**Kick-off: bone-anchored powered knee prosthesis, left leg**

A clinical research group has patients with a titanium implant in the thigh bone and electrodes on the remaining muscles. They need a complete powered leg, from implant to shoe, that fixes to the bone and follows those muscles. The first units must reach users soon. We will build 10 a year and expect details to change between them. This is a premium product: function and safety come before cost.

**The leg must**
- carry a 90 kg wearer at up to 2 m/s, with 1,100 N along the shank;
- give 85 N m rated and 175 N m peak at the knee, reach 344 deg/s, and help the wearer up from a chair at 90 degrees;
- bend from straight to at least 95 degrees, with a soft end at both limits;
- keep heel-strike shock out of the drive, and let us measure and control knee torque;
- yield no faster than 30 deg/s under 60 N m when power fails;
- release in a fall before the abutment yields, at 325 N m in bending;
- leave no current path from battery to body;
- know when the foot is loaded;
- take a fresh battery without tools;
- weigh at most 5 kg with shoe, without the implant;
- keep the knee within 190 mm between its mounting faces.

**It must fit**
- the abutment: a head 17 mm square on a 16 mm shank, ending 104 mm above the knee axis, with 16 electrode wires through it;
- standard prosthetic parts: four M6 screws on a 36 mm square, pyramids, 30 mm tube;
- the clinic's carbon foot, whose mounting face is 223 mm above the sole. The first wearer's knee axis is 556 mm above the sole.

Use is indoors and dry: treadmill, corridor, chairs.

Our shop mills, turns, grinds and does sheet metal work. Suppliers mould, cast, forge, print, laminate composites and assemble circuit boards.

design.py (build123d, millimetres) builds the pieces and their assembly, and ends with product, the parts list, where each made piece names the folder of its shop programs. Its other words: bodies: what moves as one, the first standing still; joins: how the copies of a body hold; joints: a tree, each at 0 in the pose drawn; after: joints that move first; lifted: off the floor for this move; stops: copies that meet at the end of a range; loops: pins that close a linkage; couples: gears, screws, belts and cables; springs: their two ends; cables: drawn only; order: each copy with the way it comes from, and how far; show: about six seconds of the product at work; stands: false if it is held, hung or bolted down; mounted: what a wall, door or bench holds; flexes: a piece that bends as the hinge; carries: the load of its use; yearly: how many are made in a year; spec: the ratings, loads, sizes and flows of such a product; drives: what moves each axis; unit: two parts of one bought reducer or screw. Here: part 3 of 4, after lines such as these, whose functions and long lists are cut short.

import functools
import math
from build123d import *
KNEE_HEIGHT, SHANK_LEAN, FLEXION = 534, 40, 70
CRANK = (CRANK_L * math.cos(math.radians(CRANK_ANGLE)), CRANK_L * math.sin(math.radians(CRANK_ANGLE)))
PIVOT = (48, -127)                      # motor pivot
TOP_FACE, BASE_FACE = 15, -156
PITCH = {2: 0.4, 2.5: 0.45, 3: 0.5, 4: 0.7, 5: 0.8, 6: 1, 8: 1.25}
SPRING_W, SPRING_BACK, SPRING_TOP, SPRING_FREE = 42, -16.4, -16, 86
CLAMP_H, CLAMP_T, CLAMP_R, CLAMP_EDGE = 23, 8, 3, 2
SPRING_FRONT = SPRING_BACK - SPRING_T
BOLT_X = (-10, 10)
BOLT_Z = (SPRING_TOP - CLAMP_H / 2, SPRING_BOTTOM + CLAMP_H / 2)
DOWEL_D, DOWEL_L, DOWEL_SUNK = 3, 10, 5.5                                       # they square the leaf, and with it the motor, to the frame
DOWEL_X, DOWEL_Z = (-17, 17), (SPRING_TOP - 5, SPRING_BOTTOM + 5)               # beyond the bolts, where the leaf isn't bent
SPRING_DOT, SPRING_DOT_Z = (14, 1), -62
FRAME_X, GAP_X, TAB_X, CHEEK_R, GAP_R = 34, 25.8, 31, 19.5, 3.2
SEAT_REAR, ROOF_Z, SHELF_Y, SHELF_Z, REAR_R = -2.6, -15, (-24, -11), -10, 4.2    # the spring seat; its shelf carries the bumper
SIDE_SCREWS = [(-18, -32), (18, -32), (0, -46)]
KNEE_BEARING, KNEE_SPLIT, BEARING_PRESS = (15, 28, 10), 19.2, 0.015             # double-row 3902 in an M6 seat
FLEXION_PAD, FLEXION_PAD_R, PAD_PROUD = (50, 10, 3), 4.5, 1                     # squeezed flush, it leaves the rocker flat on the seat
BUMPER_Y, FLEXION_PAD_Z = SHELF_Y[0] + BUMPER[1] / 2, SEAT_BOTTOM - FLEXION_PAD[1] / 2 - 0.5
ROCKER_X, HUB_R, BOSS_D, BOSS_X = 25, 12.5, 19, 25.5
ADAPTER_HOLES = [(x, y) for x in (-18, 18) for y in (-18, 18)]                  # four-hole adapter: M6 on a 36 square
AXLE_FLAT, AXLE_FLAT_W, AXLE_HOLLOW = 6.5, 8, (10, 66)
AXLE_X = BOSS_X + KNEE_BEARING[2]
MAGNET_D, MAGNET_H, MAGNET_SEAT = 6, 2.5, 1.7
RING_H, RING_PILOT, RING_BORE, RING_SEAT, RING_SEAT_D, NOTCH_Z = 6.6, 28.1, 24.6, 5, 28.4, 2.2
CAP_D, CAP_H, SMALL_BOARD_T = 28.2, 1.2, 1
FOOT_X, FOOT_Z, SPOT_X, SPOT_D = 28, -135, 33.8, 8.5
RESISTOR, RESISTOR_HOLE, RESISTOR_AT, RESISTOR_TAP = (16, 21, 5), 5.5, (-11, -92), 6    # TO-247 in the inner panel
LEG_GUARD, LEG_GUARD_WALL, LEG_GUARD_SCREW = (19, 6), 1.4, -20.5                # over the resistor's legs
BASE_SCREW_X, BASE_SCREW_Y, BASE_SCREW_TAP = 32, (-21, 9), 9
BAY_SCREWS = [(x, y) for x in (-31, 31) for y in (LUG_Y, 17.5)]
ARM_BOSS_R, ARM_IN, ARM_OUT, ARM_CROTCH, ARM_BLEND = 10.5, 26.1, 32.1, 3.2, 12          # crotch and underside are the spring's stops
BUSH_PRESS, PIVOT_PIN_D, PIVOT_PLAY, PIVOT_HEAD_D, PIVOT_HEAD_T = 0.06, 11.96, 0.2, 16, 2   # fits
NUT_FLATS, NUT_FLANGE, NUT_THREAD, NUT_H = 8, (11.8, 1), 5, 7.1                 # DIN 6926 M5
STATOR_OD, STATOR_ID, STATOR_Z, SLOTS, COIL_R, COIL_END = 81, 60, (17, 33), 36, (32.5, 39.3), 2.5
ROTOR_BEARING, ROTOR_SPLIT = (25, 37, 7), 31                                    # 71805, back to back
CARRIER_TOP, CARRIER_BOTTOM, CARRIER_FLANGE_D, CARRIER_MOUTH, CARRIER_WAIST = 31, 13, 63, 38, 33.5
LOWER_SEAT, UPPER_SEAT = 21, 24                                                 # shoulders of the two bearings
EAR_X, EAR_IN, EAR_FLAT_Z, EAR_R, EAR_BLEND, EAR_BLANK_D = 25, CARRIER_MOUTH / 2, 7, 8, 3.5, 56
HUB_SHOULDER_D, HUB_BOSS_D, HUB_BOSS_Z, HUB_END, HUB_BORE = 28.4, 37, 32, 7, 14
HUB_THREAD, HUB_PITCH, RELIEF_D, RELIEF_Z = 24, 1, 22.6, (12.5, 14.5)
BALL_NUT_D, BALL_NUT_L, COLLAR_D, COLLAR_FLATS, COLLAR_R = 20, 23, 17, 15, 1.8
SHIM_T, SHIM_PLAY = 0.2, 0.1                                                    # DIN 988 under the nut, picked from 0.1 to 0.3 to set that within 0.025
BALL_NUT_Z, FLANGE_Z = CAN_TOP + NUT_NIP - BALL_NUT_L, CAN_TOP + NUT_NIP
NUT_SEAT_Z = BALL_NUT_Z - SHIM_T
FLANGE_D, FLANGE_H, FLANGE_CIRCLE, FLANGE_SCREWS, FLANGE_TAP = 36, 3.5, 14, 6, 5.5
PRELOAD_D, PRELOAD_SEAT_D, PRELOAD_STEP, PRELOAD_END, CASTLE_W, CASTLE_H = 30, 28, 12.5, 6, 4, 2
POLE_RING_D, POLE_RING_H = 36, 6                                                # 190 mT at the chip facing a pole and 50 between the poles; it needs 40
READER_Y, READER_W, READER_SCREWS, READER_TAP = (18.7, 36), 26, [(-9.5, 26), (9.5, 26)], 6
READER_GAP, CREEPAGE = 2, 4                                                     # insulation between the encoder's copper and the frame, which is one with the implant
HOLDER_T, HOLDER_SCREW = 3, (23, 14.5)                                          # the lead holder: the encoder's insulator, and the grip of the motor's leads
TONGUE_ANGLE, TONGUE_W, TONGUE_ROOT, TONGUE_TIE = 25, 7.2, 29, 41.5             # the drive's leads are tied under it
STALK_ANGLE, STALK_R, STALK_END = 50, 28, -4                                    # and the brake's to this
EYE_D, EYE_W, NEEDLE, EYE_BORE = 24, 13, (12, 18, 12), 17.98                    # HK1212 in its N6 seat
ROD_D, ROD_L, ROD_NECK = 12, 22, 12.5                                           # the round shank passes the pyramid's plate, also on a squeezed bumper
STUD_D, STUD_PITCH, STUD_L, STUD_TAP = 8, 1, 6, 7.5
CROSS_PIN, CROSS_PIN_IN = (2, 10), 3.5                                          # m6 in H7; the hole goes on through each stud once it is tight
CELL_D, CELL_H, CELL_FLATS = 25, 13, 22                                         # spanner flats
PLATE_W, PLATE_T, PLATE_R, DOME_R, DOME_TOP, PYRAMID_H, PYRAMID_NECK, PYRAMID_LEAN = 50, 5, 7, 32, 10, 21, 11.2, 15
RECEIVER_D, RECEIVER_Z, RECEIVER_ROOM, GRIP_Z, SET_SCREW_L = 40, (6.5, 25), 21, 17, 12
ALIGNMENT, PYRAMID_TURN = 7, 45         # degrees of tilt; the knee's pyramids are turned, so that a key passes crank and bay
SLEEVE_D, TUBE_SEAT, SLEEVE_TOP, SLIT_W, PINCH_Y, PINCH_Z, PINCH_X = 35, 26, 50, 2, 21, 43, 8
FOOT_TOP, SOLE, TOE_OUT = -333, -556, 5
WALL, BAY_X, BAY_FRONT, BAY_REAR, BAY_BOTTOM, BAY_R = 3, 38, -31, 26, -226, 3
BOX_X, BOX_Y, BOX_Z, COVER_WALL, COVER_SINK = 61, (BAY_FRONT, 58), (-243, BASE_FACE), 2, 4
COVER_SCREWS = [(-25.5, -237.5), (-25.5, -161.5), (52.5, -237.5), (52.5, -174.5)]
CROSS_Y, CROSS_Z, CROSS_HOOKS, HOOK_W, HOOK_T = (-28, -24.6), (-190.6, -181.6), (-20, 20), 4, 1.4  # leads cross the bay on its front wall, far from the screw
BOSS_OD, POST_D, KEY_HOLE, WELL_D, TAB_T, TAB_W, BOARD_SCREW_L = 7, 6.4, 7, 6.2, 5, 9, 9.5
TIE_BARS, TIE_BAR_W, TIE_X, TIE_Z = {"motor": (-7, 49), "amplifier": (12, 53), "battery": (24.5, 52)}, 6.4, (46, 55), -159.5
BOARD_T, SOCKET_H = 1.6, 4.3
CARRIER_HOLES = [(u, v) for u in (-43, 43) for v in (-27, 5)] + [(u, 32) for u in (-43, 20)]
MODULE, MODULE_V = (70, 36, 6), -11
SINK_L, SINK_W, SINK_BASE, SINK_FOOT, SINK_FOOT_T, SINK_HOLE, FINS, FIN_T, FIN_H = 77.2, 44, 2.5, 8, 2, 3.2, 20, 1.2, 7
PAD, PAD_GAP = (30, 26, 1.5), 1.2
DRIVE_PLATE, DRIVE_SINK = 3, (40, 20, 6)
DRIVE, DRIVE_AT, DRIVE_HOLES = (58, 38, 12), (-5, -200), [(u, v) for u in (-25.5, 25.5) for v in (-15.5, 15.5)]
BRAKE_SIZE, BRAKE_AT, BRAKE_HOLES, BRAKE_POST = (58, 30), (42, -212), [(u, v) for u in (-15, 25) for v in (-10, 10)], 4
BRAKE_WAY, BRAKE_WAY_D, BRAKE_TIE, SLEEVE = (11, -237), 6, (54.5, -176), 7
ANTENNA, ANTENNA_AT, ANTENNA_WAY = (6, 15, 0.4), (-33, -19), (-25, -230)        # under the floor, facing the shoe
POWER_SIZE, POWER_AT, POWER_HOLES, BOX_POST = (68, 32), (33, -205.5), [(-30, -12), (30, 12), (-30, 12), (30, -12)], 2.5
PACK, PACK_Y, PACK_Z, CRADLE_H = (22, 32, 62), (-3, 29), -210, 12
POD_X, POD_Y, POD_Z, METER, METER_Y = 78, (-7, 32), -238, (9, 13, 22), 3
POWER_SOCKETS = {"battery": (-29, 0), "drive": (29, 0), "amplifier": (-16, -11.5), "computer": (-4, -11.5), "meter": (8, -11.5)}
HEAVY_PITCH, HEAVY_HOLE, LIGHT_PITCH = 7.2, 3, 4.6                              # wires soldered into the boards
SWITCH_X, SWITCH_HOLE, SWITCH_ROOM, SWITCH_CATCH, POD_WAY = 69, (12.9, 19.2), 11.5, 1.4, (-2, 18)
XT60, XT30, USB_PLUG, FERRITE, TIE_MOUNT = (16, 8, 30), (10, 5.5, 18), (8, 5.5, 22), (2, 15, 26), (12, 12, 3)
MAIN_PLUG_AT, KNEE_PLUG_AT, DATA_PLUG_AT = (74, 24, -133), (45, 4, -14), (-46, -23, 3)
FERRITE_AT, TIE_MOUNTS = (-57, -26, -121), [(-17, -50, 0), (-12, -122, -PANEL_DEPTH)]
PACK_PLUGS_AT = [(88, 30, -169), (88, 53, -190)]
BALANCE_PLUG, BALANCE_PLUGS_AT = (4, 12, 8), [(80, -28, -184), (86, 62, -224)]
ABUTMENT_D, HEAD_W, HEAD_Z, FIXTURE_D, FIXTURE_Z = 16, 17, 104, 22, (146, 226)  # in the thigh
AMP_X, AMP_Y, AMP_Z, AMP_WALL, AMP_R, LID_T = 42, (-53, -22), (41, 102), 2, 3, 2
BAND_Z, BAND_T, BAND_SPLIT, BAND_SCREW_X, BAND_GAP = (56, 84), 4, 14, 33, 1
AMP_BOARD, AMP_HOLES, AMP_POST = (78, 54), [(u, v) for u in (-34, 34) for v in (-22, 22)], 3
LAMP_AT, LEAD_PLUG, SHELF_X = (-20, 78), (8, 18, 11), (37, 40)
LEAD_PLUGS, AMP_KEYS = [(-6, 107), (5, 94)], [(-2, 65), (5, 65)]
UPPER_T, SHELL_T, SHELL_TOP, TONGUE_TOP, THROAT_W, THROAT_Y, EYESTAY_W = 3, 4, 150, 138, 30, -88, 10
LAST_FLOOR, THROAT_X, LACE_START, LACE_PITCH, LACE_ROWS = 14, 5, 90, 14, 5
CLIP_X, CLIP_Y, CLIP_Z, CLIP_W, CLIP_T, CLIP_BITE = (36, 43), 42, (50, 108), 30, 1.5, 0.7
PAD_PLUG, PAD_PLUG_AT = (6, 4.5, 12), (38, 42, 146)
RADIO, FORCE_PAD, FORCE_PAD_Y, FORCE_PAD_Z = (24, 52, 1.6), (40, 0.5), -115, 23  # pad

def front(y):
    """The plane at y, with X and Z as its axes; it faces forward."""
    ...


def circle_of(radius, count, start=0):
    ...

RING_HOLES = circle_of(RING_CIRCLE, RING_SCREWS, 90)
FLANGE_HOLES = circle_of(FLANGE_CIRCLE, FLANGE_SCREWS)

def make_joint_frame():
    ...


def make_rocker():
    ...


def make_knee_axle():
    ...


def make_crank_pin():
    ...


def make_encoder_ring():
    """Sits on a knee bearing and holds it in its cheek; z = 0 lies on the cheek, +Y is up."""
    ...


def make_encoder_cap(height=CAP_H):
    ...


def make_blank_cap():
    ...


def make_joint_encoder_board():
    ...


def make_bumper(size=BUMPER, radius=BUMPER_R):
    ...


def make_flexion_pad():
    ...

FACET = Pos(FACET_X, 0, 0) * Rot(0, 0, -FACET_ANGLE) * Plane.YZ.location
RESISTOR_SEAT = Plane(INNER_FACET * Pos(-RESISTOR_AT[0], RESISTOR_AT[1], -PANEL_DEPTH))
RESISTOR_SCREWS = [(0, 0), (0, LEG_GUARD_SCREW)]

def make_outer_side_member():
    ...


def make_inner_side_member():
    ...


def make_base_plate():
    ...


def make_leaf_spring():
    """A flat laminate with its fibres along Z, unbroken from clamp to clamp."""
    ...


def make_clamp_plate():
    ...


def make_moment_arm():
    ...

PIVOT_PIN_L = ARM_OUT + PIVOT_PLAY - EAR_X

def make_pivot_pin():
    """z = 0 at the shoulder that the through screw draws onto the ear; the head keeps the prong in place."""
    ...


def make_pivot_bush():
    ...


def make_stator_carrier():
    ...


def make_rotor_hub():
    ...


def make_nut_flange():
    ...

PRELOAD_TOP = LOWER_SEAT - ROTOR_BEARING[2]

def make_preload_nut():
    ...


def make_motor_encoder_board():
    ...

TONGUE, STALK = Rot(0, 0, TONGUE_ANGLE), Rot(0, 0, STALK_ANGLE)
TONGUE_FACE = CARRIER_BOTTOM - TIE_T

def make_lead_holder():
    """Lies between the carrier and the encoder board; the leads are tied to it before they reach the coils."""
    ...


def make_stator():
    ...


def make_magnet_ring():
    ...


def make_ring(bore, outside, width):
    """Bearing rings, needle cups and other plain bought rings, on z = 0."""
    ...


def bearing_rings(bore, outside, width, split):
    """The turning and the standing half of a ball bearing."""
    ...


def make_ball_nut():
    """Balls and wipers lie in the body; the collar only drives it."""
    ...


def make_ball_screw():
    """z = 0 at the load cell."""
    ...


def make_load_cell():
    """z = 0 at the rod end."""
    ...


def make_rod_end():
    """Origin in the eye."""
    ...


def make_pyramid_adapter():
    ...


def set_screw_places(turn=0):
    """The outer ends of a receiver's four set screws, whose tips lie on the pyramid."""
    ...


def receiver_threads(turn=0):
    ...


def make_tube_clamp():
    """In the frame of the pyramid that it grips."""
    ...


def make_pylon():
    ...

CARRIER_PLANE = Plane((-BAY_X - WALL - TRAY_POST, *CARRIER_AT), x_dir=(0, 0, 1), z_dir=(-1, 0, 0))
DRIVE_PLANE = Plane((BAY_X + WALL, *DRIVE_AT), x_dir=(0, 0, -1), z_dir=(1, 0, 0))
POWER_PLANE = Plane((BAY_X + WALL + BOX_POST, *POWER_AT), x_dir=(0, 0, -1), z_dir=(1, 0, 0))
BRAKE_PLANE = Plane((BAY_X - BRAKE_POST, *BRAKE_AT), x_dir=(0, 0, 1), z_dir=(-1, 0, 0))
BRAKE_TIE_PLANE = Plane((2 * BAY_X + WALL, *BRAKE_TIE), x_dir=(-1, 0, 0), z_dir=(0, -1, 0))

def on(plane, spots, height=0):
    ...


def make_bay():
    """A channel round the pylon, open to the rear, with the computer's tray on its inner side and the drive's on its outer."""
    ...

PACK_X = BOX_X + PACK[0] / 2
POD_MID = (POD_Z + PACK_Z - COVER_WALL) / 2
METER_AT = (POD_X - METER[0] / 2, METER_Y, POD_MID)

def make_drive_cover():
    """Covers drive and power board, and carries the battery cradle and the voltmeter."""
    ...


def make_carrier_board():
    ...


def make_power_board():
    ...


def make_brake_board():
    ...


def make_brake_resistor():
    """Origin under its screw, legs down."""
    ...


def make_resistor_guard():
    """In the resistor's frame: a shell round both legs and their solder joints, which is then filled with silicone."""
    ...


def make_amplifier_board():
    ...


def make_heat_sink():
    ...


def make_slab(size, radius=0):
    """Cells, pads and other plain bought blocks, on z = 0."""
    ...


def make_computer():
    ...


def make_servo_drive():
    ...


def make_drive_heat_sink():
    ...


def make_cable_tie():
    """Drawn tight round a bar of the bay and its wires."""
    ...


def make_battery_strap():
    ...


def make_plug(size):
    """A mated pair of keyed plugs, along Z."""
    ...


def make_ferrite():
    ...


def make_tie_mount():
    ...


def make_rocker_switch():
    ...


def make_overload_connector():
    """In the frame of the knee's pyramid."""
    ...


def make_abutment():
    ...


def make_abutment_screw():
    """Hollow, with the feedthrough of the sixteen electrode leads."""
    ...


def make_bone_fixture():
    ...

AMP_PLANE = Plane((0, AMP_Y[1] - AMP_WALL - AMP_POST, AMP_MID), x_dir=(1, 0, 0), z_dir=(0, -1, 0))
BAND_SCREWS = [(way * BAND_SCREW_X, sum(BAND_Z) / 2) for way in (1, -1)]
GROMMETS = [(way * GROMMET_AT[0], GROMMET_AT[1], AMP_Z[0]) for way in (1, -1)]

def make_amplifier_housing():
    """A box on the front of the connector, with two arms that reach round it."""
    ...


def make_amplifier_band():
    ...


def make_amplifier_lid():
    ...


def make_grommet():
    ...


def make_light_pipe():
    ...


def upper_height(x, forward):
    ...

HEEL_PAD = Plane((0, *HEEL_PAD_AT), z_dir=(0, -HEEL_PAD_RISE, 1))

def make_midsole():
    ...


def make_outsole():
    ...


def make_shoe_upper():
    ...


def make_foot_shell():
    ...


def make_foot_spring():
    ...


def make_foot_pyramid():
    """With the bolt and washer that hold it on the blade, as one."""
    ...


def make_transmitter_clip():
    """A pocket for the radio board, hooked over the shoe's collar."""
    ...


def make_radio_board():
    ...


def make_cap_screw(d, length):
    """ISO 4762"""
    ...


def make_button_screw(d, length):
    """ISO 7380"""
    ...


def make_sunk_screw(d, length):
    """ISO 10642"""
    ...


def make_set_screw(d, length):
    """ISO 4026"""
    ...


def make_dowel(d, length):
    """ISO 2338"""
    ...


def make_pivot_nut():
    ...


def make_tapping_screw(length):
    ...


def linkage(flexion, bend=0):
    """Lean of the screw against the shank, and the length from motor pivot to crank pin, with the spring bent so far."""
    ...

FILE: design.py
def facing(point, out):
    return Plane(origin=point, z_dir=out).location


SCREW_LEAN, SCREW_REACH = linkage(FLEXION)
SHANK = Pos(0, 0, KNEE_HEIGHT) * Rot(SHANK_LEAN, 0, 0)
THIGH = SHANK * Rot(-FLEXION, 0, 0)
MOTOR = SHANK * Pos(0, *PIVOT) * Rot(SCREW_LEAN, 0, 0)
ROD = MOTOR * Pos(0, 0, SCREW_REACH)
TOP = THIGH * Pos(0, 0, TOP_FACE)
BASE = SHANK * Pos(0, 0, BASE_FACE) * Rot(0, 180, 0)
FOOT = SHANK * Pos(0, 0, SOLE) * Rot(0, 0, TOE_OUT)
ANKLE = FOOT * Pos(0, 0, FOOT_TOP - SOLE)
GRIP, CLAMPS = TOP * Rot(0, 0, PYRAMID_TURN), [BASE * Rot(0, 0, PYRAMID_TURN), ANKLE]   # both pinch screws lie at the back, where the bay is open
CHEEKS = [SHANK * Plane((way * FRAME_X, 0, 0), x_dir=(0, way, 0), z_dir=(way, 0, 0)).location for way in (1, -1)]
CARRIER, POWER, SERVO, AMP = SHANK * CARRIER_PLANE.location, SHANK * POWER_PLANE.location, SHANK * DRIVE_PLANE.location, THIGH * AMP_PLANE.location
BRAKE, RESISTOR_PLACE = SHANK * BRAKE_PLANE.location, SHANK * RESISTOR_SEAT.location
READER = MOTOR * Pos(0, 0, CARRIER_BOTTOM - READER_GAP) * Rot(0, 180, 0)
MOTOR_TIES = [TONGUE * Plane((TONGUE_TIE, 0, TONGUE_FACE + TIE_X[0]), x_dir=(0, 0, -1), z_dir=(0, -1, 0)).location, STALK * Pos(STALK_R - TIE_X[0], 0, 0)]
MAIN_PLUG, DATA_PLUG = Pos(MAIN_PLUG_AT) * Rot(0, 0, 33) * Rot(0, 90, 0) * Rot(0, 0, 180), Pos(DATA_PLUG_AT) * Rot(10, 0, 0)
KNEE_PLUG, *PACK_PLUGS = (Pos(p) * Rot(0, 0, 90) for p in (KNEE_PLUG_AT, *PACK_PLUGS_AT))
SENSOR_PLUG = Pos(PAD_PLUG_AT) * Rot(0, 90, 0) * Rot(0, 0, 90)
SIDES = (1, -1)

if __name__ == "__main__":
    pyramid, clamp_plate, tube_clamp, encoder_ring = make_pyramid_adapter(), make_clamp_plate(), make_tube_clamp(), make_encoder_ring()
    bush, pivot_pin, pivot_nut, pack = make_pivot_bush(), make_pivot_pin(), make_pivot_nut(), make_slab(PACK, 2)
    knee_inner, knee_outer = bearing_rings(*KNEE_BEARING, KNEE_SPLIT)
    rotor_inner, rotor_outer = bearing_rings(*ROTOR_BEARING, ROTOR_SPLIT)
    spring_bolt, side_screw, base_screw, pivot_screw = make_button_screw(8, 30), make_button_screw(4, 8), make_cap_screw(4, 14), make_button_screw(5, 25)
    top_screw, bottom_screw, flange_screw, small_screw = make_sunk_screw(6, 14), make_sunk_screw(6, 12), make_sunk_screw(3, 8), make_cap_screw(2, 6)
    set_screw, pinch_screw, bay_screw = make_set_screw(8, SET_SCREW_L), make_cap_screw(5, 16), make_cap_screw(3, 10)
    short_tapper, long_tapper, lead_plug = make_tapping_screw(BOARD_SCREW_L), make_tapping_screw(13), make_slab(LEAD_PLUG, 1)
    dowel, cross_pin, tie_mount = make_dowel(DOWEL_D, DOWEL_L), make_dowel(*CROSS_PIN), make_tie_mount()
    small_plug, grommet, cable_tie, rotor_seats = make_plug(XT30), make_grommet(), make_cable_tie(), (UPPER_SEAT, PRELOAD_TOP)
    holder_screw, resistor_screw, balance_plug = make_cap_screw(2, 8), make_button_screw(3, 10), make_slab(BALANCE_PLUG, 0.5)
    force_pad = make_ring(0, *FORCE_PAD)
    assembly = Compound(children=[
        THIGH * make_bone_fixture(),  # Bone fixture-1
        THIGH * make_abutment(),  # Abutment-1
        THIGH * make_abutment_screw(),  # Abutment screw-1
        TOP * make_overload_connector(),  # Overload connector-1
        THIGH * make_amplifier_housing(),  # Amplifier housing-1
        THIGH * make_amplifier_band(),  # Amplifier band-1
        THIGH * make_amplifier_lid(),  # Amplifier lid-1
        AMP * make_amplifier_board(),  # Amplifier board-1
        THIGH * facing((LAMP_AT[0], AMP_Y[0] - LID_T, LAMP_AT[1]), (0, -1, 0)) * make_light_pipe(),  # Light pipe-1
        *[THIGH * Pos(*place) * grommet for place in GROMMETS],  # Grommet
        *[AMP * Pos(u, v, -AMP_POST - AMP_WALL) * Rot(180, 0, 0) * long_tapper for u, v in AMP_HOLES],  # Housing screw
        *[THIGH * facing((x, BAND_SPLIT + BAND_GAP + 4, z), (0, 1, 0)) * long_tapper for x, z in BAND_SCREWS],  # Housing screw
        *[THIGH * Pos(SHELF_X[1] + LEAD_PLUG[0] / 2, y, z - LEAD_PLUG[2] / 2) * lead_plug for y, z in LEAD_PLUGS],  # Electrode plug
        *[place * pyramid for place in (TOP, BASE)],  # Pyramid adapter
        *[TOP * Pos(x, y, PLATE_T) * top_screw for x, y in ADAPTER_HOLES],  # Rocker screw
        *[BASE * Pos(x, y, PLATE_T) * bottom_screw for x, y in ADAPTER_HOLES],  # Adapter screw
        *[receiver * place * set_screw for receiver in (GRIP, *CLAMPS) for place in set_screw_places()],  # Alignment screw
        THIGH * make_rocker(),  # Rocker-1
        THIGH * Plane.YZ.location * make_knee_axle(),  # Knee axle-1
        THIGH * Pos(0, 0, AXLE_FLAT + 8) * make_set_screw(5, 8),  # Axle set screw-1
        THIGH * facing((AXLE_X - MAGNET_SEAT, 0, 0), (1, 0, 0)) * make_ring(0, MAGNET_D, MAGNET_H),  # Encoder magnet-1
        THIGH * facing((0, *CRANK), (1, 0, 0)) * make_crank_pin(),  # Crank pin-1
        *[THIGH * facing((way * BOSS_X, 0, 0), (way, 0, 0)) * knee_inner for way in SIDES],  # Knee bearing inner
        *[SHANK * facing((way * BOSS_X, 0, 0), (way, 0, 0)) * knee_outer for way in SIDES],  # Knee bearing outer
        SHANK * make_joint_frame(),  # Joint frame-1
        SHANK * Pos(0, BUMPER_Y, SHELF_Z) * make_bumper(),  # Bumper-1
        SHANK * front(SEAT_REAR + PAD_PROUD).location * Pos(0, FLEXION_PAD_Z) * make_flexion_pad(),  # Flexion pad-1
        *[cheek * encoder_ring for cheek in CHEEKS],  # Encoder ring
        *[cheek * Pos(x, y, NOTCH_Z) * small_screw for cheek in CHEEKS for x, y in RING_HOLES],  # Small screw
        CHEEKS[0] * Pos(0, 0, RING_SEAT + SMALL_BOARD_T) * Rot(0, 180, 0) * make_joint_encoder_board(),  # Joint encoder board-1
        CHEEKS[0] * Pos(0, 0, RING_SEAT + SMALL_BOARD_T) * make_encoder_cap(),  # Encoder cap-1
        CHEEKS[1] * Pos(0, 0, RING_SEAT) * make_blank_cap(),  # Blank cap-1
        SHANK * make_outer_side_member(),  # Outer side member-1
        SHANK * make_inner_side_member(),  # Inner side member-1
        *[SHANK * facing((way * SPOT_X, y, z), (way, 0, 0)) * side_screw for way in SIDES for y, z in SIDE_SCREWS],  # Side screw
        SHANK * make_base_plate(),  # Base plate-1
        *[BASE * Pos(way * BASE_SCREW_X, y, 0) * base_screw for way in SIDES for y in BASE_SCREW_Y],  # Base screw
        SHANK * make_leaf_spring(),  # Leaf spring-1
        *[SHANK * facing((x, SPRING_BACK + DOWEL_SUNK, z), (0, -1, 0)) * dowel for z in DOWEL_Z for x in DOWEL_X],  # Spring dowel
        SHANK * front(SPRING_FRONT).location * Pos(0, SPRING_DOT_Z) * make_ring(0, *SPRING_DOT),  # Marker dot-1
        *[SHANK * front(SPRING_FRONT).location * Pos(0, z) * clamp_plate for z in BOLT_Z],  # Clamp plate
        *[SHANK * facing((x, SPRING_FRONT - CLAMP_T, z), (0, -1, 0)) * spring_bolt for z in BOLT_Z for x in BOLT_X],  # Spring bolt
        SHANK * make_moment_arm(),  # Moment arm-1
        *[SHANK * facing((way * ARM_IN, *PIVOT), (way, 0, 0)) * bush for way in SIDES],  # Pivot bush
        *[MOTOR * facing((way * EAR_X, 0, 0), (way, 0, 0)) * pivot_pin for way in SIDES],  # Pivot pin
        *[MOTOR * facing((way * (EAR_X + PIVOT_PIN_L + PIVOT_HEAD_T), 0, 0), (way, 0, 0)) * pivot_screw for way in SIDES],  # Pivot screw
        *[MOTOR * Plane((way * EAR_IN, 0, 0), x_dir=(0, 1, 0), z_dir=(-way, 0, 0)).location * pivot_nut for way in SIDES],  # Pivot nut
        MOTOR * make_stator_carrier(),  # Stator carrier-1
        MOTOR * make_stator(),  # Stator-1
        *[MOTOR * Pos(0, 0, z) * rotor_outer for z in rotor_seats],  # Rotor bearing outer
        *[MOTOR * Pos(0, 0, z) * rotor_inner for z in rotor_seats],  # Rotor bearing inner
        MOTOR * make_lead_holder(),  # Lead holder-1
        READER * make_motor_encoder_board(),  # Motor encoder board-1
        *[READER * Pos(x, y, SMALL_BOARD_T) * holder_screw for x, y in READER_SCREWS],  # Holder screw
        MOTOR * facing((*HOLDER_SCREW, CARRIER_BOTTOM - HOLDER_T), (0, 0, -1)) * holder_screw,  # Holder screw-3
        MOTOR * make_rotor_hub(),  # Rotor hub-1
        MOTOR * make_magnet_ring(),  # Magnet ring-1
        MOTOR * make_preload_nut(),  # Preload nut-1
        MOTOR * Pos(0, 0, PRELOAD_STEP - POLE_RING_H) * make_ring(PRELOAD_SEAT_D, POLE_RING_D, POLE_RING_H),  # Encoder disc-1
        MOTOR * Pos(0, 0, NUT_SEAT_Z) * make_ring(HUB_BORE + SHIM_PLAY, BALL_NUT_D - 2 * SHIM_PLAY, SHIM_T),  # Nut shim-1
        MOTOR * make_ball_nut(),  # Ball nut-1
        MOTOR * Pos(0, 0, FLANGE_Z) * make_nut_flange(),  # Nut flange-1
        *[MOTOR * Pos(x, y, FLANGE_Z + FLANGE_H) * flange_screw for x, y in FLANGE_HOLES],  # Flange screw
        ROD * Pos(0, 0, -ROD_L - CELL_H) * make_ball_screw(),  # Ball screw-1
        ROD * Pos(0, 0, -ROD_L) * make_load_cell(),  # Load cell-1
        ROD * make_rod_end(),  # Rod end-1
        *[ROD * facing((-CROSS_PIN[1] / 2, 0, z - ROD_L), (1, 0, 0)) * cross_pin for z in (CROSS_PIN_IN, -CELL_H - CROSS_PIN_IN)],  # Cross pin
        ROD * facing((-NEEDLE[2] / 2, 0, 0), (1, 0, 0)) * make_ring(NEEDLE[0] + 0.03, *NEEDLE[1:]),  # Needle bearing-1
        *[place * tube_clamp for place in CLAMPS],  # Tube clamp
        *[place * facing((PINCH_X, PINCH_Y, PINCH_Z), (1, 0, 0)) * pinch_screw for place in CLAMPS],  # Pinch screw
        ANKLE * Pos(0, 0, TUBE_SEAT) * make_pylon(),  # Pylon-1
        SHANK * make_bay(),  # Bay-1
        *[SHANK * facing((x, y, BASE_FACE - TAB_T), (0, 0, -1)) * bay_screw for x, y in BAY_SCREWS],  # Bay screw
        CARRIER * make_carrier_board(),  # Carrier board-1
        CARRIER * Pos(0, MODULE_V, BOARD_T) * make_computer(),  # Computer-1
        CARRIER * Pos(0, MODULE_V, BOARD_T + MODULE[2]) * make_slab(PAD),  # Thermal pad-1
        CARRIER * Pos(0, MODULE_V, BOARD_T) * make_heat_sink(),  # Heat sink-1
        *[CARRIER * Pos(u, v, BOARD_T + (SINK_FOOT_T if v < 20 else 0)) * short_tapper for u, v in CARRIER_HOLES],  # Board screw
        SERVO * make_servo_drive(),  # Servo drive-1
        *[SERVO * Pos(u, v, DRIVE_PLATE) * short_tapper for u, v in DRIVE_HOLES],  # Board screw
        SERVO * Rot(180, 0, 0) * make_drive_heat_sink(),  # Drive heat sink-1
        POWER * make_power_board(),  # Power board-1
        *[POWER * Pos(u, v, BOARD_T) * short_tapper for u, v in POWER_HOLES],  # Board screw
        *[SHANK * Pos(0, y, TIE_Z) * cable_tie for y, _ in TIE_BARS.values()],  # Cable tie
        SHANK * BRAKE_TIE_PLANE.location * cable_tie,  # Cable tie
        *[MOTOR * place * cable_tie for place in MOTOR_TIES],  # Cable tie
        SHANK * make_drive_cover(),  # Drive cover-1
        *[SHANK * facing((BOX_X - COVER_SINK, y, z), (1, 0, 0)) * short_tapper for y, z in COVER_SCREWS],  # Board screw
        BRAKE * make_brake_board(),  # Brake board-1
        *[BRAKE * Pos(u, v, BOARD_T) * short_tapper for u, v in BRAKE_HOLES],  # Board screw
        RESISTOR_PLACE * make_brake_resistor(),  # Brake resistor-1
        RESISTOR_PLACE * make_resistor_guard(),  # Resistor guard-1

        *[RESISTOR_PLACE * Pos(*spot, height) * resistor_screw for spot, height in zip(RESISTOR_SCREWS, (RESISTOR[2], LEG_GUARD[1]))],  # Resistor screw
        SHANK * Pos(*ANTENNA_AT, BAY_BOTTOM - ANTENNA[2]) * make_slab(ANTENNA, 1),  # Antenna-1
        SHANK * Pos(*METER_AT) * Pos(0, 0, -METER[2] / 2) * make_slab(METER),  # Voltmeter-1
        SHANK * Plane((SWITCH_X, POD_Y[1], POD_MID), x_dir=(0, 0, 1), z_dir=(0, 1, 0)).location * make_rocker_switch(),  # Stop switch-1
        *[SHANK * Pos(PACK_X, y, PACK_Z) * pack for y in PACK_Y],  # Battery
        SHANK * make_battery_strap(),  # Battery strap-1
        SHANK * MAIN_PLUG * make_plug(XT60),  # Battery plug-1
        *[SHANK * place * small_plug for place in (*PACK_PLUGS, KNEE_PLUG)],  # Small plug
        SHANK * DATA_PLUG * make_plug(USB_PLUG),  # Data plug-1
        SHANK * Pos(*FERRITE_AT) * Pos(0, 0, -FERRITE[2] / 2) * make_ferrite(),  # Ferrite-1
        *[SHANK * Pos(*place) * balance_plug for place in BALANCE_PLUGS_AT],  # Balance plug
        *[SHANK * FACET * Pos(*place) * tie_mount for place in TIE_MOUNTS],  # Tie mount
        ANKLE * make_foot_pyramid(),  # Foot pyramid-1
        FOOT * make_foot_spring(),  # Foot spring-1
        FOOT * make_foot_shell(),  # Foot shell-1
        *[FOOT * place * force_pad for place in (Pos(0, FORCE_PAD_Y, FORCE_PAD_Z), HEEL_PAD.location)],  # Force pad
        FOOT * make_shoe_upper(),  # Shoe upper-1
        FOOT * make_midsole(),  # Midsole-1
        FOOT * make_outsole(),  # Outsole-1
        FOOT * make_transmitter_clip(),  # Transmitter clip-1
        FOOT * Plane((CLIP_X[1] + CLIP_T, CLIP_Y, CLIP_Z[0] + CLIP_T), x_dir=(0, 1, 0), z_dir=(1, 0, 0)).location * make_radio_board(),  # Radio board-1
        FOOT * SENSOR_PLUG * make_plug(PAD_PLUG),  # Pad plug-1
    ])


# ================================================================ product
def at(place, *point):
    return list((place * Pos(*point)).position)


def toward(place, *way):
    return list((place * Pos(*way)).position - place.position)


def copies(name, *numbers):
    """copies("Screw", 4) is the first four, copies("Screw", 5, 8) the fifth to the eighth."""
    first, last = numbers if len(numbers) > 1 else (1, *numbers)
    return [f"{name}-{k}" for k in range(first, last + 1)]


def one(*names):
    return [f"{name}-1" for name in names]


def made(name, material, finish, **more):
    return {name: {"folder": name.lower().replace(" ", "_"), "material": material, "finish": finish, **more}}


def bought(name, what, material=None, finish=None, grams=None, **more):
    given = {"material": material, "finish": finish, "grams": grams}
    return {name: {"bought": what, **{k: v for k, v in given.items() if v}, **more}}


def thread(male, d, pitch, start, end):
    return {"male": male, "d": d, "pitch": pitch, "from": start, "to": end}


def put(names, place=None, way=None, travel=40, **more):
    names = [n if n[-1].isdigit() or n[0] == "@" else n + "-1" for n in ([names] if isinstance(names, str) else names)]
    return {"put": names, **({"from": toward(place, *way), "travel": travel} if way else {}), **more}


def align(first, receiver):
    """The four set screws of a receiver."""
    return [put(f"Alignment screw-{first + k}", receiver * p, UP, 16) for k, p in enumerate(set_screw_places())]


UP, DOWN, OUT, IN, FRONT, REAR = (0, 0, 1), (0, 0, -1), (1, 0, 0), (-1, 0, 0), (0, -1, 0), (0, 1, 0)
ALLOY, BRIGHT, BLACK, DARK_STEEL = "aluminium 7075-T6", "aluminium", "#17191c plastic", "blackened steel"
MOTOR_KIT = "frameless outrunner motor kit 89 mm, 36 slots, 42 poles, 100 rpm/V, 24 V, 4 N m peak, 3000 rpm with field weakening"
BALL_SCREW = ("ball screw 12 x 5 with its ends and nut made to drawing: hollow, track from end to end, M8x1 thread and cross hole in one end, hexagon socket 6 in the other; "
              "nut with a cylindrical body 20 x 23 that holds balls and wipers, and on it a driving collar 17 x 3.5 with two flats 15 across")
ROTOR_BEARINGS = "thin-section angular contact ball bearing 71805 B, 40 degrees, 25 x 37 x 7"   # thrust about 8 kN dynamic, 14 static; 2 rated, 5 peak
KNEE_BEARINGS = "sealed double-row full-complement ball bearing 3902, 15 x 28 x 10"
FOOT_UNIT, SHOE = "Fillauer AllPro carbon foot, size 27 left, with pyramid and foot shell", "running shoe, size 44 left"
IMPLANT = "osseointegrated implant set: fixture, abutment and feedthrough screw with 16 electrode leads"

PIECES = {
    **made("Joint frame", ALLOY, BRIGHT), **made("Rocker", ALLOY, BRIGHT), **made("Base plate", ALLOY, BRIGHT),
    **made("Outer side member", ALLOY, BRIGHT), **made("Inner side member", ALLOY, BRIGHT),
    **made("Moment arm", ALLOY, BRIGHT), **made("Clamp plate", ALLOY, BRIGHT), **made("Stator carrier", ALLOY, BRIGHT),
    # unidirectional glass-epoxy spring bar with a carbon core, 50 GPa and 1,100 MPa in bending, its cut edges sealed with epoxy
    **made("Leaf spring", "pultruded GRP", "#1b1d20 plastic"),
    **made("Bumper", "rubber PU", "#2d5470 rubber"), **made("Flexion pad", "rubber PU", "#2d5470 rubber"),  # 95 Shore A
    **made("Rotor hub", ALLOY, "#2b2c2e anodised", threads=[thread(True, HUB_THREAD, HUB_PITCH, (0, 0, HUB_END), (0, 0, RELIEF_Z[0]))]),
    **made("Preload nut", "stainless steel 303", "stainless steel", threads=[thread(False, HUB_THREAD, HUB_PITCH, (0, 0, PRELOAD_END), (0, 0, PRELOAD_TOP))]),
    **made("Nut flange", "stainless steel 303", "stainless steel"), **made("Knee axle", "stainless steel 303", "stainless steel"),
    **made("Crank pin", "bearing steel 100Cr6", "steel"), **made("Pivot pin", "stainless steel 303", "stainless steel"),
    **made("Rod end", "stainless steel 303", "stainless steel"),
    **made("Encoder ring", "aluminium 6061-T6", BRIGHT), **made("Pylon", ALLOY, BRIGHT), **made("Heat sink", "aluminium 6063-T6", BRIGHT),
    **made("Encoder cap", "PA12", "#34373a plastic"), **made("Blank cap", "PA12", "#34373a plastic"),
    **made("Bay", "PA12", BLACK), **made("Drive cover", "PA12", BLACK), **made("Lead holder", "PA12", BLACK), **made("Resistor guard", "PA12", BLACK),
    **made("Amplifier housing", "PA12", "#1c242b plastic"), **made("Amplifier band", "PA12", "#1c242b plastic"),
    **made("Amplifier lid", "PA12", "#747a7c plastic"), **made("Transmitter clip", "PA12", "#3d4a52 plastic", flexible=True),
    **made("Amplifier board", "FR4", "red"), **made("Carrier board", "FR4", "green"), **made("Power board", "FR4", "green"),
    **made("Joint encoder board", "FR4", "green"), **made("Motor encoder board", "FR4", "green"), **made("Brake board", "FR4", "green"),
    **bought("Bone fixture", IMPLANT, "titanium", "titanium", 98, threads=[thread(False, 6, 0.75, (0, 0, FIXTURE_Z[0] + 20), (0, 0, FIXTURE_Z[0] + 36))]),
    **bought("Abutment", IMPLANT, "titanium", "titanium", 51),
    **bought("Abutment screw", IMPLANT, "titanium", "titanium", 8, threads=[thread(True, 6, 0.75, (0, 0, FIXTURE_Z[0] + 18), (0, 0, FIXTURE_Z[0] + 32))]),
    # a special build by a certified maker, and its bending release is a requirement: stock connectors let go at about 70 N m, under the knee's rated torque
    **bought("Overload connector", "implant overload connector with lever clamp and pyramid receiver, 16-pole contact, "
             "releases in torsion at 10 to 30 N m and in bending at 210 to 240 N m",  # the knee's peak brings 153 to its hinge; the abutment yields at 325
             "stainless steel", "#8d9094 paint", 600, threads=receiver_threads(PYRAMID_TURN)),
    **bought("Pyramid adapter", "four-hole male pyramid adapter with rotation, titanium", "titanium", "titanium", 48),
    **bought("Tube clamp", "tube clamp adapter 30 mm with pyramid receiver", "aluminium", BRIGHT, 62,
             threads=[*receiver_threads(), thread(False, 5, PITCH[5], (-SLIT_W / 2, PINCH_Y, PINCH_Z), (-PINCH_X, PINCH_Y, PINCH_Z))]),
    **bought("Stator", MOTOR_KIT, "copper", "copper", 255), **bought("Magnet ring", MOTOR_KIT, "steel", "#2b2c2e paint", 112),  # iron with its coils or magnets
    **bought("Ball screw", BALL_SCREW, "steel", "steel", 68, threads=[thread(False, STUD_D, STUD_PITCH, (0, 0, 0), (0, 0, -STUD_TAP))]),
    **bought("Ball nut", BALL_SCREW, "steel", "steel", 36),
    **bought("Nut shim", "shim ring DIN 988, 14 x 20 x 0.2, picked at assembly from 0.1 to 0.3 in steps of 0.05", "steel", "steel", 0.2),
    **bought("Load cell", "in-line load cell 4.5 kN, safe to 6.7 kN, 350 ohm bridge, spanner flats, M8x1 studs", "stainless steel", "stainless steel", 54,
             threads=[thread(True, STUD_D, STUD_PITCH, (0, 0, 0), (0, 0, STUD_L)), thread(True, STUD_D, STUD_PITCH, (0, 0, -CELL_H), (0, 0, -CELL_H - STUD_L))]),
    **bought("Knee bearing inner", KNEE_BEARINGS, "steel", "steel", 8), **bought("Knee bearing outer", KNEE_BEARINGS, "steel", "steel", 17),
    **bought("Rotor bearing inner", ROTOR_BEARINGS, "steel", "steel", 9), **bought("Rotor bearing outer", ROTOR_BEARINGS, "steel", "steel", 12),
    **bought("Needle bearing", "drawn cup needle bearing HK1212, 12 x 18 x 12", "steel", "steel", 9),
    **bought("Pivot bush", "flanged polymer plain bush 12 x 14 x 7", "PA6", "dark grey plastic", 1),
    **bought("Encoder magnet", "encoder magnet 6 x 2.5, magnetised across", "steel", "chrome", 0.5),  # nickel-plated neodymium
    **bought("Encoder disc", "neodymium N48 magnet ring 28 x 36 x 6, magnetised across, for side-shaft encoders", "steel", "chrome", 18),  # nickel-plated neodymium
    **bought("Computer", "Toradex Verdin iMX8M Plus WB computer module, with Wi-Fi and Bluetooth, in its socket, 5 V 5 W", "FR4", "green", 18),
    **bought("Thermal pad", "soft thermal gap pad 30 x 26 x 1.5", "silicone", "grey rubber", 3),
    **bought("Drive heat sink", "self-adhesive finned heat sink 40 x 20 x 6", "aluminium", BRIGHT, 6),
    **bought("Cable tie", "cable tie 2.5 x 100, trimmed", "PA6", BLACK, 0.2),
    **bought("Grommet", "split strain-relief grommet for an 8 hole in a 2 wall, grips 3 to 4.4", "rubber", "black rubber", 0.4),
    **bought("Servo drive", "Ingenia brushless servo drive 8 to 60 V, 30 A, 60 A peak, CAN, safe torque off, brake output, shunt transistor 15 A", "aluminium", "dark grey paint", 45),
    **bought("Brake resistor", "thick-film power resistor 2.2 ohm 100 W, TO-247 with insulated back", "plastic", BLACK, 4),
    **bought("Antenna", "self-adhesive flexible antenna 2.4 GHz, 15 x 6, with 100 mm lead and MHF4 plug", "PET", BLACK, 0.1),
    **bought("Balance plug", "JST XH balance plug, 4 poles", "PA6", "white plastic", 0.4), **bought("Pad plug", "JST PH plug and socket, 2 poles", "PA6", "white plastic", 0.3),
    **bought("Marker dot", "self-adhesive hook-and-loop dot 14 mm, for a motion capture marker", "fabric", "#0c0d0e fabric", 0.1),
    **bought("Battery", "lithium polymer battery 3S 11.1 V 1 Ah 45C with protection board and thermistor, on its own XT30 and balance plug", "plastic", "#3b3d40 plastic", 90),
    **bought("Battery strap", "hook-and-loop strap 20 mm", "fabric", "#26282b fabric", 4),
    **bought("Voltmeter", "two-wire LED voltmeter module, blue, 5 to 30 V", "plastic", "#4aa3ff plastic", 4),
    **bought("Stop switch", "SWITCH rocker", finish="black plastic"),
    **bought("Battery plug", "XT60 plug and socket, 60 A", "PA6", "#f0b84a plastic", 7), **bought("Small plug", "XT30 plug and socket, 30 A", "PA6", "#f0b84a plastic", 2),
    **bought("Data plug", "in-line USB plug and socket, latching", "PA6", BLACK, 2),
    **bought("Ferrite", "snap-on cable ferrite 15 x 26", "ferrite", BLACK, 12), **bought("Tie mount", "self-adhesive cable tie mount 12 x 12", "PA6", "white plastic", 0.4),
    **bought("Light pipe", "panel light pipe 5 x 22", "PC", "#2fc4f0 plastic", 1),
    **bought("Electrode plug", "latching plug and socket, 9 poles, for eight electrode leads and the reference", "PA6", "white plastic", 2),
    **bought("Foot pyramid", FOOT_UNIT, "titanium", "titanium", 70), **bought("Foot spring", FOOT_UNIT, "carbon fibre", "#1b1d20 plastic", 400),
    **bought("Foot shell", FOOT_UNIT, "foam", "#14181c plastic", 210),
    **bought("Shoe upper", SHOE, "fabric", "#2f3535 fabric", 110), **bought("Midsole", SHOE, "foam", "#f0e8e4 plastic", 130),
    **bought("Outsole", SHOE, "rubber", "#b02a2c rubber", 80),
    **bought("Force pad", "force-sensing resistor pad 40 mm", "PET", "dark grey plastic", 1),
    **bought("Radio board", "ESP32 radio board with its protected 3.7 V 150 mAh cell and thermistor", "FR4", "#1d2a55 plastic", 12),
    # the spring bolts are class 10.9, tightened to 28 N m
    **bought("Spring bolt", "ISO7380 M8x30", finish=DARK_STEEL), **bought("Side screw", "ISO7380 M4x8", finish=DARK_STEEL),
    **bought("Base screw", "ISO4762 M4x14", finish=DARK_STEEL), **bought("Pivot screw", "ISO7380 M5x25", finish=DARK_STEEL),
    **bought("Pivot nut", "flanged nylon-insert lock nut M5 to DIN 6926", "steel", "zinc steel", 1.8, threads=[thread(False, 5, PITCH[5], (0, 0, 0), (0, 0, NUT_THREAD))]),
    **bought("Rocker screw", "ISO10642 M6x14"), **bought("Adapter screw", "ISO10642 M6x12"), **bought("Flange screw", "ISO10642 M3x8"),
    **bought("Small screw", "ISO4762 M2x6", finish=DARK_STEEL), **bought("Holder screw", "ISO4762 M2x8", finish=DARK_STEEL),
    **bought("Bay screw", "ISO4762 M3x10"), **bought("Pinch screw", "ISO4762 M5x16", finish=DARK_STEEL),
    **bought("Alignment screw", "ISO4026 M8x12", finish=DARK_STEEL), **bought("Axle set screw", "ISO4026 M5x8"),
    **bought("Spring dowel", "ISO2338 3x10"), **bought("Cross pin", "ISO2338 2x10"), **bought("Resistor screw", "ISO7380 M3x10", finish=DARK_STEEL),
    **bought("Board screw", "TAPPING 2.9x9.5", finish=DARK_STEEL), **bought("Housing screw", "TAPPING 2.9x13", finish=DARK_STEEL),
}

BODIES = {
    "thigh": one("Bone fixture", "Abutment", "Overload connector", "Rocker"),
    "shank": [*one("Joint frame", "Bumper", "Joint encoder board", "Encoder cap", "Blank cap", "Outer side member", "Inner side member", "Base plate", "Leaf spring",
                   "Clamp plate", "Pylon", "Bay", "Carrier board", "Computer", "Thermal pad", "Heat sink", "Servo drive", "Power board", "Drive cover", "Voltmeter",
                   "Stop switch", "Battery strap", "Foot pyramid", "Foot spring", "Foot shell", "Force pad", "Shoe upper", "Midsole", "Outsole", "Transmitter clip", "Radio board",
                   "Battery plug", "Data plug", "Ferrite", "Drive heat sink", "Flexion pad", "Marker dot", "Brake board", "Brake resistor", "Resistor guard", "Antenna", "Pad plug"),
              *copies("Small plug", 3), *copies("Balance plug", 2), *copies("Resistor screw", 2), *copies("Cable tie", 4), *copies("Tie mount", 2), *copies("Spring dowel", 2),
              "Force pad-2", "Pyramid adapter-2", *copies("Knee bearing outer", 2), *copies("Encoder ring", 2), *copies("Small screw", 10), *copies("Side screw", 6),
              *copies("Base screw", 4), *copies("Spring bolt", 2), *copies("Adapter screw", 4), *copies("Alignment screw", 5, 12), *copies("Tube clamp", 2),
              *copies("Pinch screw", 2), *copies("Bay screw", 4), *copies("Board screw", 22), *copies("Battery", 2)],
    "arm": ["Moment arm-1", "Clamp plate-2", *copies("Spring bolt", 3, 4), *copies("Spring dowel", 3, 4), *copies("Pivot bush", 2)],
    "motor": [*one("Stator carrier", "Stator", "Lead holder", "Motor encoder board"), *copies("Rotor bearing outer", 2), *copies("Pivot pin", 2),
              *copies("Pivot screw", 2), *copies("Pivot nut", 2), *copies("Holder screw", 3), *copies("Cable tie", 5, 6)],
    "rotor": [*one("Rotor hub", "Magnet ring", "Preload nut", "Encoder disc", "Nut shim", "Ball nut", "Nut flange"), *copies("Rotor bearing inner", 2), *copies("Flange screw", 6)],
    "screw": [*one("Ball screw", "Load cell", "Rod end", "Needle bearing"), *copies("Cross pin", 2)],
}

ORDER = [
    put("Joint frame"), put("Bumper", SHANK, UP), put("Flexion pad", SHANK, REAR), put(copies("Spring dowel", 2), SHANK, FRONT, 15),
    put("Rocker", THIGH, UP, 60), put("Knee axle", SHANK, OUT, 70), put("Axle set screw", THIGH, UP, 12), put("Encoder magnet", SHANK, OUT, 10),
    put(one("Knee bearing inner", "Knee bearing outer"), SHANK, OUT, 12), put(["Knee bearing inner-2", "Knee bearing outer-2"], SHANK, IN, 12),
    {"group": "encoder", "steps": [put("Encoder ring-1"), put("Joint encoder board", SHANK, OUT, 10), put("Encoder cap", SHANK, OUT, 10)]},
    put("@encoder", SHANK, OUT, 10), put(copies("Small screw", 5), SHANK, OUT, 10),
    {"group": "blank", "steps": [put("Encoder ring-2"), put("Blank cap", SHANK, IN, 10)]}, put("@blank", SHANK, IN, 10), put(copies("Small screw", 6, 10), SHANK, IN, 10),
    put("Pyramid adapter-1", THIGH, FRONT, 60), put(copies("Rocker screw", 4), THIGH, UP),
    {"group": "actuator", "steps": [
        put("Stator carrier"), put("Stator", MOTOR, UP),
        put(one("Rotor bearing inner", "Rotor bearing outer"), MOTOR, UP),
        # the hub is pressed in while the lower seat is empty: a tube through it backs the upper inner ring
        {"group": "rotor", "steps": [put("Rotor hub"), put("Magnet ring", MOTOR, DOWN)]}, put("@rotor", MOTOR, UP),
        # the lower bearing slides over the journal and is pressed by its outer ring, with the carrier pinned by its ears
        put(["Rotor bearing inner-2", "Rotor bearing outer-2"], MOTOR, DOWN),
        put("Preload nut", MOTOR, DOWN), put("Encoder disc", MOTOR, DOWN),
        put("Lead holder", MOTOR, DOWN), put("Holder screw-3", MOTOR, DOWN), put("Motor encoder board", MOTOR, DOWN), put(copies("Holder screw", 2), MOTOR, DOWN),
        put(copies("Cable tie", 5, 6), in_place="tied"),
        put("Nut shim", MOTOR, UP), put(["Ball nut", "Ball screw"], MOTOR, UP, 120), put("Nut flange", MOTOR, UP), put(copies("Flange screw", 6), MOTOR, UP),
        put("Load cell", MOTOR, UP),
        {"group": "rod", "steps": [put("Rod end"), put("Needle bearing", SHANK, OUT, 15)]}, put("@rod", MOTOR, UP), put(copies("Cross pin", 2), MOTOR, OUT, 15),
        {"group": "fork", "steps": [put("Moment arm"), put("Pivot bush-1", SHANK, IN, 10), put("Pivot bush-2", SHANK, OUT, 10), put(copies("Spring dowel", 3, 4), SHANK, FRONT, 15)]},
        put("@fork", MOTOR, DOWN, 100),
        put("Pivot pin-1", SHANK, OUT, 20), put("Pivot pin-2", SHANK, IN, 20), put(copies("Pivot nut", 2), MOTOR, DOWN),
        put("Pivot screw-1", SHANK, OUT, 30), put("Pivot screw-2", SHANK, IN, 30)]},
    put("@actuator", SHANK, REAR, 100), put("Crank pin", SHANK, OUT, 50), put("Overload connector", THIGH, UP), *align(1, GRIP),
    put("Leaf spring", SHANK, FRONT), put(copies("Clamp plate", 2), SHANK, FRONT), put(copies("Spring bolt", 4), SHANK, FRONT),
    put("Outer side member", SHANK, OUT), put(copies("Side screw", 3), SHANK, OUT), put("Inner side member", SHANK, IN), put(copies("Side screw", 4, 6), SHANK, IN),
    put("Base plate", SHANK, DOWN), put(copies("Base screw", 4), SHANK, DOWN),
    put("Pyramid adapter-2", SHANK, DOWN), put(copies("Adapter screw", 4), SHANK, DOWN),
    put(copies("Tie mount", 2), SHANK, OUT), put("Marker dot", SHANK, FRONT),
    {"group": "resistor", "steps": [put("Brake resistor"), put("Resistor guard", RESISTOR_PLACE, FRONT, 12)]},
    put("@resistor", RESISTOR_PLACE, UP), put(copies("Resistor screw", 2), RESISTOR_PLACE, UP),
    put("Tube clamp-1", SHANK, DOWN), *align(5, CLAMPS[0]), put("Pylon", SHANK, DOWN), put("Pinch screw-1", CLAMPS[0], OUT, 20),
    put("Tube clamp-2", SHANK, DOWN), put("Pinch screw-2", CLAMPS[1], OUT, 20),
    {"group": "bay", "steps": [put("Bay"), put("Antenna", SHANK, DOWN), put("Brake board", SHANK, IN, 30), put(copies("Board screw", 19, 22), SHANK, IN, 20)]},
    put("@bay", path=[toward(SHANK, 0, 0, -10), toward(SHANK, 0, -110, 0)]), put(copies("Bay screw", 4), SHANK, DOWN, 90),
    {"group": "computer", "steps": [put("Carrier board"), put("Computer", SHANK, IN), put("Thermal pad", SHANK, IN)]},
    put("@computer", SHANK, IN), put(copies("Board screw", 5, 6), SHANK, IN), put("Heat sink", SHANK, IN), put(copies("Board screw", 4), SHANK, IN),
    {"group": "drive", "steps": [put("Servo drive"), put("Drive heat sink", SHANK, IN)]}, put("@drive", SHANK, OUT), put(copies("Board screw", 7, 10), SHANK, OUT),
    put("Power board", SHANK, OUT), put(copies("Board screw", 11, 14), SHANK, OUT), put(copies("Cable tie", 4), in_place="tied"),
    {"group": "cover", "steps": [put("Drive cover"), put("Voltmeter", SHANK, OUT), put("Stop switch", SHANK, REAR)]},
    put("@cover", SHANK, OUT), put(copies("Board screw", 15, 18), SHANK, OUT),
    put("Battery-1", SHANK, UP, 70), put("Battery-2", SHANK, UP, 70), put("Battery strap", in_place="threaded"),
    put(["Foot pyramid", "Foot spring", "Foot shell"], SHANK, DOWN), *align(9, CLAMPS[1]),
    {"group": "sole", "steps": [put(["Midsole", "Outsole"]), put(copies("Force pad", 2), FOOT, UP)]}, put("@sole", FOOT, DOWN), put("Shoe upper", in_place="tied"),
    {"group": "transmitter", "steps": [put("Transmitter clip"), put("Radio board", FOOT, UP, 60)]}, put("@transmitter", FOOT, UP, 70),
    {"group": "amplifier", "steps": [
        put("Amplifier housing"), put("Amplifier board", THIGH, FRONT), put(copies("Grommet", 2), THIGH, DOWN, 10),
        put("Amplifier lid", THIGH, FRONT), put(copies("Housing screw", 4), THIGH, REAR, 60),
        put("Light pipe", THIGH, FRONT), put("Electrode plug-1", THIGH, OUT), put("Electrode plug-2", THIGH, OUT)]},
    put("@amplifier", THIGH, FRONT, 60), put("Amplifier band", THIGH, REAR), put(copies("Housing screw", 5, 6), THIGH, REAR),
    {"group": "implant", "steps": [put("Bone fixture"), put("Abutment", THIGH, DOWN), put("Abutment screw", THIGH, DOWN, 80)]}, put("@implant", THIGH, UP),
    put(["Battery plug", "Pad plug", *copies("Balance plug", 2), *copies("Small plug", 3)], SHANK, OUT), put(["Data plug", "Ferrite"], SHANK, IN),
]


def cable(d, colour, *points):
    """Points are (x, y, z) on the shank, or (body, x, y, z) in that body's own frame."""
    frames = {"shank": SHANK, "thigh": THIGH, "motor": MOTOR, "screw": ROD, "foot": FOOT}
    named = [p if isinstance(p[0], str) else ("shank", *p) for p in points]
    return {"d": d, "finish": colour, "through": [[body.replace("foot", "shank"), at(frames[body], *p)] for body, *p in named]}


def along(body, *points):
    return [(body, *p) for p in points]


def rounded(radius, *corners):
    """Points along a lead that runs straight between its bends."""
    way = FilletPolyline(*corners, radius=radius)
    steps = round(way.length / radius)
    return [tuple(way @ (k / steps)) for k in range(steps + 1)]


def socket(plane, spot, shift=0):
    """The mouth of a socket on a board."""
    return tuple(on(plane, [(spot[0] + shift, spot[1])], BOARD_T + SOCKET_H)[0])


def wire_pad(name, pole):
    """Where a heavy wire is soldered into the power board; pole -1 is plus."""
    return tuple(on(POWER_PLANE, [(POWER_SOCKETS[name][0], -pole * HEAVY_PITCH / 2)], BOARD_T)[0])


def light_pad(plane, spot, pole):
    return tuple(on(plane, [(spot[0] - pole * LIGHT_PITCH / 2, spot[1])], BOARD_T)[0])


def tied(bar, d, across, layer=0):
    """A wire's way up through the tie on a bar of the bay."""
    y, end = TIE_BARS[bar]
    return [(end + d / 2 + 3 * layer, y + across * d / 2, TIE_Z + rise) for rise in (-4.5, 0, 4.5)]


def under_tongue(across, layer):
    """A lead's way through the tie under the lead holder's tongue."""
    return [tuple(at(TONGUE, TONGUE_TIE + 1.5 * across, v, TONGUE_FACE - HOLDER_T - 1.5 - 3 * layer)) for v in (-4, 0, 4)]


def down_stalk(across, layer):
    return [tuple(at(STALK, STALK_R + HOLDER_T + 1.5 + 3 * layer, 1.5 * across, z)) for z in (3, 0, -3)]


def crossing(d, z):
    """A lead's way along the bay's front wall, from the outer side through both hooks."""
    return [(x, CROSS_Y[0] + d / 2 + 0.2, z) for x in (BAY_X + WALL, BAY_X - BAY_R, CROSS_HOOKS[1], 0, CROSS_HOOKS[0], -30)]


def terminal(plug, size, end, pole=0):
    """Where a wire enters a plug that lies along Z."""
    return tuple(at(plug, pole * size[0] / 4, 0, end * size[2] / 2))


def grommet_way(k, shift=0):
    x, y, z = GROMMETS[k]
    return [(x + shift, y, z + rise) for rise in (-3, 1, 5)]


def eyelet(row, way):
    forward, x = LACE_START - row * LACE_PITCH, THROAT_X + way * (THROAT_W + EYESTAY_W) / 2
    return x, -forward, upper_height(x, forward) + 3.5


def lace(row, way):
    """One run of the lace across the tongue, over or under the other."""
    forward = LACE_START - (row + 0.5) * LACE_PITCH
    return cable(3, DARK, *along("foot", eyelet(row, way), (THROAT_X, -forward, upper_height(THROAT_X, forward) + 6.5 + 1.6 * way), eyelet(row + 1, -way)))


RED, DARK, GREY, YELLOW = "#d42a2a rubber", "black rubber", "#b9b6ac rubber", "#d9c24a rubber"
CORES, PACK_TOP, DRIVE_TOP = ((RED, -1), (DARK, 1)), PACK_Z + PACK[2], DRIVE_AT[1] + DRIVE[0] / 2 - 7
PHASE_ENDS = [(x, y, STATOR_Z[0] - COIL_END) for x, y in circle_of(sum(COIL_R) / 2, SLOTS, 40)[:3]]
SLEEVE_X = 2 * BAY_X + WALL - TIE_X[1] + SLEEVE / 2
battery_plug, front_plug, rear_plug, knee_plug, data_plug, pad_plug = (functools.partial(terminal, *plug) for plug in (
    (MAIN_PLUG, XT60), (PACK_PLUGS[0], XT30), (PACK_PLUGS[1], XT30), (KNEE_PLUG, XT30), (DATA_PLUG, USB_PLUG), (SENSOR_PLUG, PAD_PLUG)))
DATA_LOOP = [(-26, -45, 24), (-28, -52, 15), (-29, -56, 6), (-29, -55, -3), (-34, -47, -14)]   # slack for bends of four diameters over the knee's whole range
BALANCE_ENDS = [(x, y, z + BALANCE_PLUG[2]) for x, y, z in BALANCE_PLUGS_AT]
# Rails
#   22.2 V, 25 A fuse: two packs, each with both poles in its own plug -> series lead -> battery plug (the cut-off) -> power board -> servo drive, 20 A peak
#     each pack has its own balance plug too, and is lifted out to be charged
#   what the packs can't take back: from 26 V the drive's shunt transistor burns it in the brake resistor, 12 A or 300 W, into the side member
#   22.2 V, 1 A fuse: power board -> carrier board (0.3 A), amplifier through the knee plug (0.03 A), voltmeter (0.01 A)
#   5 V, 1.5 A: carrier board -> computer.  3.3 V, 0.1 A: carrier board -> knee encoder and load cell.  3.3 V: servo drive -> motor encoder
#   3.7 V, 0.1 A: the radio board's own cell -> both force pads, in parallel
#   motor: servo drive, three phase leads of 2.5 mm2, 42 A peak.  Motor encoder: servo drive, SPI
#   brake: three more leads from the motor's terminals to the brake board, whose three 100 A transistors short them unless its optocoupler is fed (22.2 V, 5 mA):
#     from the drive's brake output, through the stop switch. Stopped, tripped or unplugged, the knee then yields at about 145 N m s/rad near 52:1, 24 deg/s under 60 N m, but about 60 deg/s at 90 degrees;
#     a capacitor holds the gates, and battery or motor charges it. At each start the drive proves the short and its release with a test current
#   stop switch: feeds the optocoupler and the drive's safe torque off input, which opens the bridge before the short closes.  Servo drive: carrier board, CAN.  Knee encoder: carrier board, SPI
#   load cell: bridge converter on the carrier board.  Force pads: radio board, then by Wi-Fi to the computer's antenna
#   electrodes: through capacitors to the amplifier board's floating side, then by isolated USB to the carrier board; no wire joins body and battery
CABLES = [
    # batteries: each pack's two leads and its balance lead, then the series lead
    *[cable(3, colour, *rounded(9, (69.5, y, PACK_TOP), (69.5, y, -137), (88, y, -137), (88, y, low), (*end[:2], low), end))
      for colour, y, low, end in ((YELLOW, -9, -196, front_plug(-1, 1)), (DARK, -5, -192, front_plug(-1, -1)))],
    *[cable(3, colour, *rounded(9, (66, y, PACK_TOP), (66, y, high), (66, end[1], high), (66, end[1], -210), (*end[:2], -210), end))
      for colour, y, high, end in ((DARK, 32, -138, rear_plug(-1, -1)), (RED, 28, -134, rear_plug(-1, 1)))],
    cable(2.4, GREY, *rounded(7.2, (65, -14, PACK_TOP), (65, -14, -138), (65, -38, -138), (65, -38, -175), (65, -23, -175), (65, -23, -152), (*BALANCE_ENDS[0][:2], -152), BALANCE_ENDS[0])),
    cable(2.4, RED, *rounded(8, (79, 41, PACK_TOP), (79, 41, -139), (81, 62, -139), BALANCE_ENDS[1])),
    cable(3, DARK, battery_plug(1, 1), (96, 37, -130), (100, 36, -140), (94, 29, -148), (89, 27.5, -154), front_plug(1, -1)),
    cable(3, YELLOW, front_plug(1, 1), (88, 35, -153), (88, 42, -150.5), (88, 49.5, -156), (88, 50.5, -170), rear_plug(1, -1)),
    cable(3, RED, battery_plug(1, -1), (92, 38, -138), (93, 49, -144), (90, 55, -160), rear_plug(1, 1)),
    cable(3, RED, wire_pad("battery", -1), (50.5, 34.5, -175.5), (53, 29.5, -171), *tied("battery", 3, 1), (54.5, 23, -148.5), (54, 15.5, -143), (56.5, 13.5, -138.5), battery_plug(-1, -1)),
    cable(3, DARK, wire_pad("battery", 1), (50.5, 27, -174.5), *tied("battery", 3, -1), (51.5, 20.5, -148), (49.5, 13, -140), (53, 11.5, -131), battery_plug(-1, 1)),
    # drive; its leads and the encoder's are tied under the lead holder's tongue
    cable(3, RED, wire_pad("drive", -1), (52, 34, -236), (55, 20, -235), (52, 9, -227), (51, 8, -216)),
    cable(3, DARK, wire_pad("drive", 1), (50.5, 26, -233), (52, 18, -229), (51, 13, -223), (51, 12, -216)),
    *[cable(3, RED, (51, 4 * k - 14, DRIVE_TOP), *tied("motor", 3, *lay), (45, 4 * k - 14, -139), (46, 2 * k - 2, -119 - 3.5 * k), (49, 17 - k, -114 - 4 * k),
            *along("motor", *way, end))
      for k, (lay, way, end) in enumerate(zip([(-1, 0), (-1, 1), (1, 0)], [
          [(45, -1, 9), *under_tongue(-1, 0), (31.5, 22.5, 9.5)],
          [(47, 2, 8), *under_tongue(1, 0), (31, 27, 8.5)],
          [(43.5, 0, 5), *under_tongue(-1, 1), (30, 28, 5), (22.5, 32.5, 8.5)]], PHASE_ENDS))],
    cable(2.2, DARK, (51, -1, DRIVE_TOP), (52.5, -2, -170), *tied("motor", 2.2, 1.3, 1.1), (50, -8, -140), (50, -1, -123), (52, 17, -120),
          *along("motor", (47, 2, 3.5), *under_tongue(1, 1), (32, 32, 3), (20, 44, 4), (8, 47, 6.5), (1, 42, 8.5), (0, READER_Y[1] - 1, 8.5))),
    # brake; its leads are tied to the lead holder's stalk
    *[cable(3, DARK, *along("motor", end, *down_stalk(*lay))) for lay, end in zip([(-1, 0), (-1, 1), (1, 0)], PHASE_ENDS)],
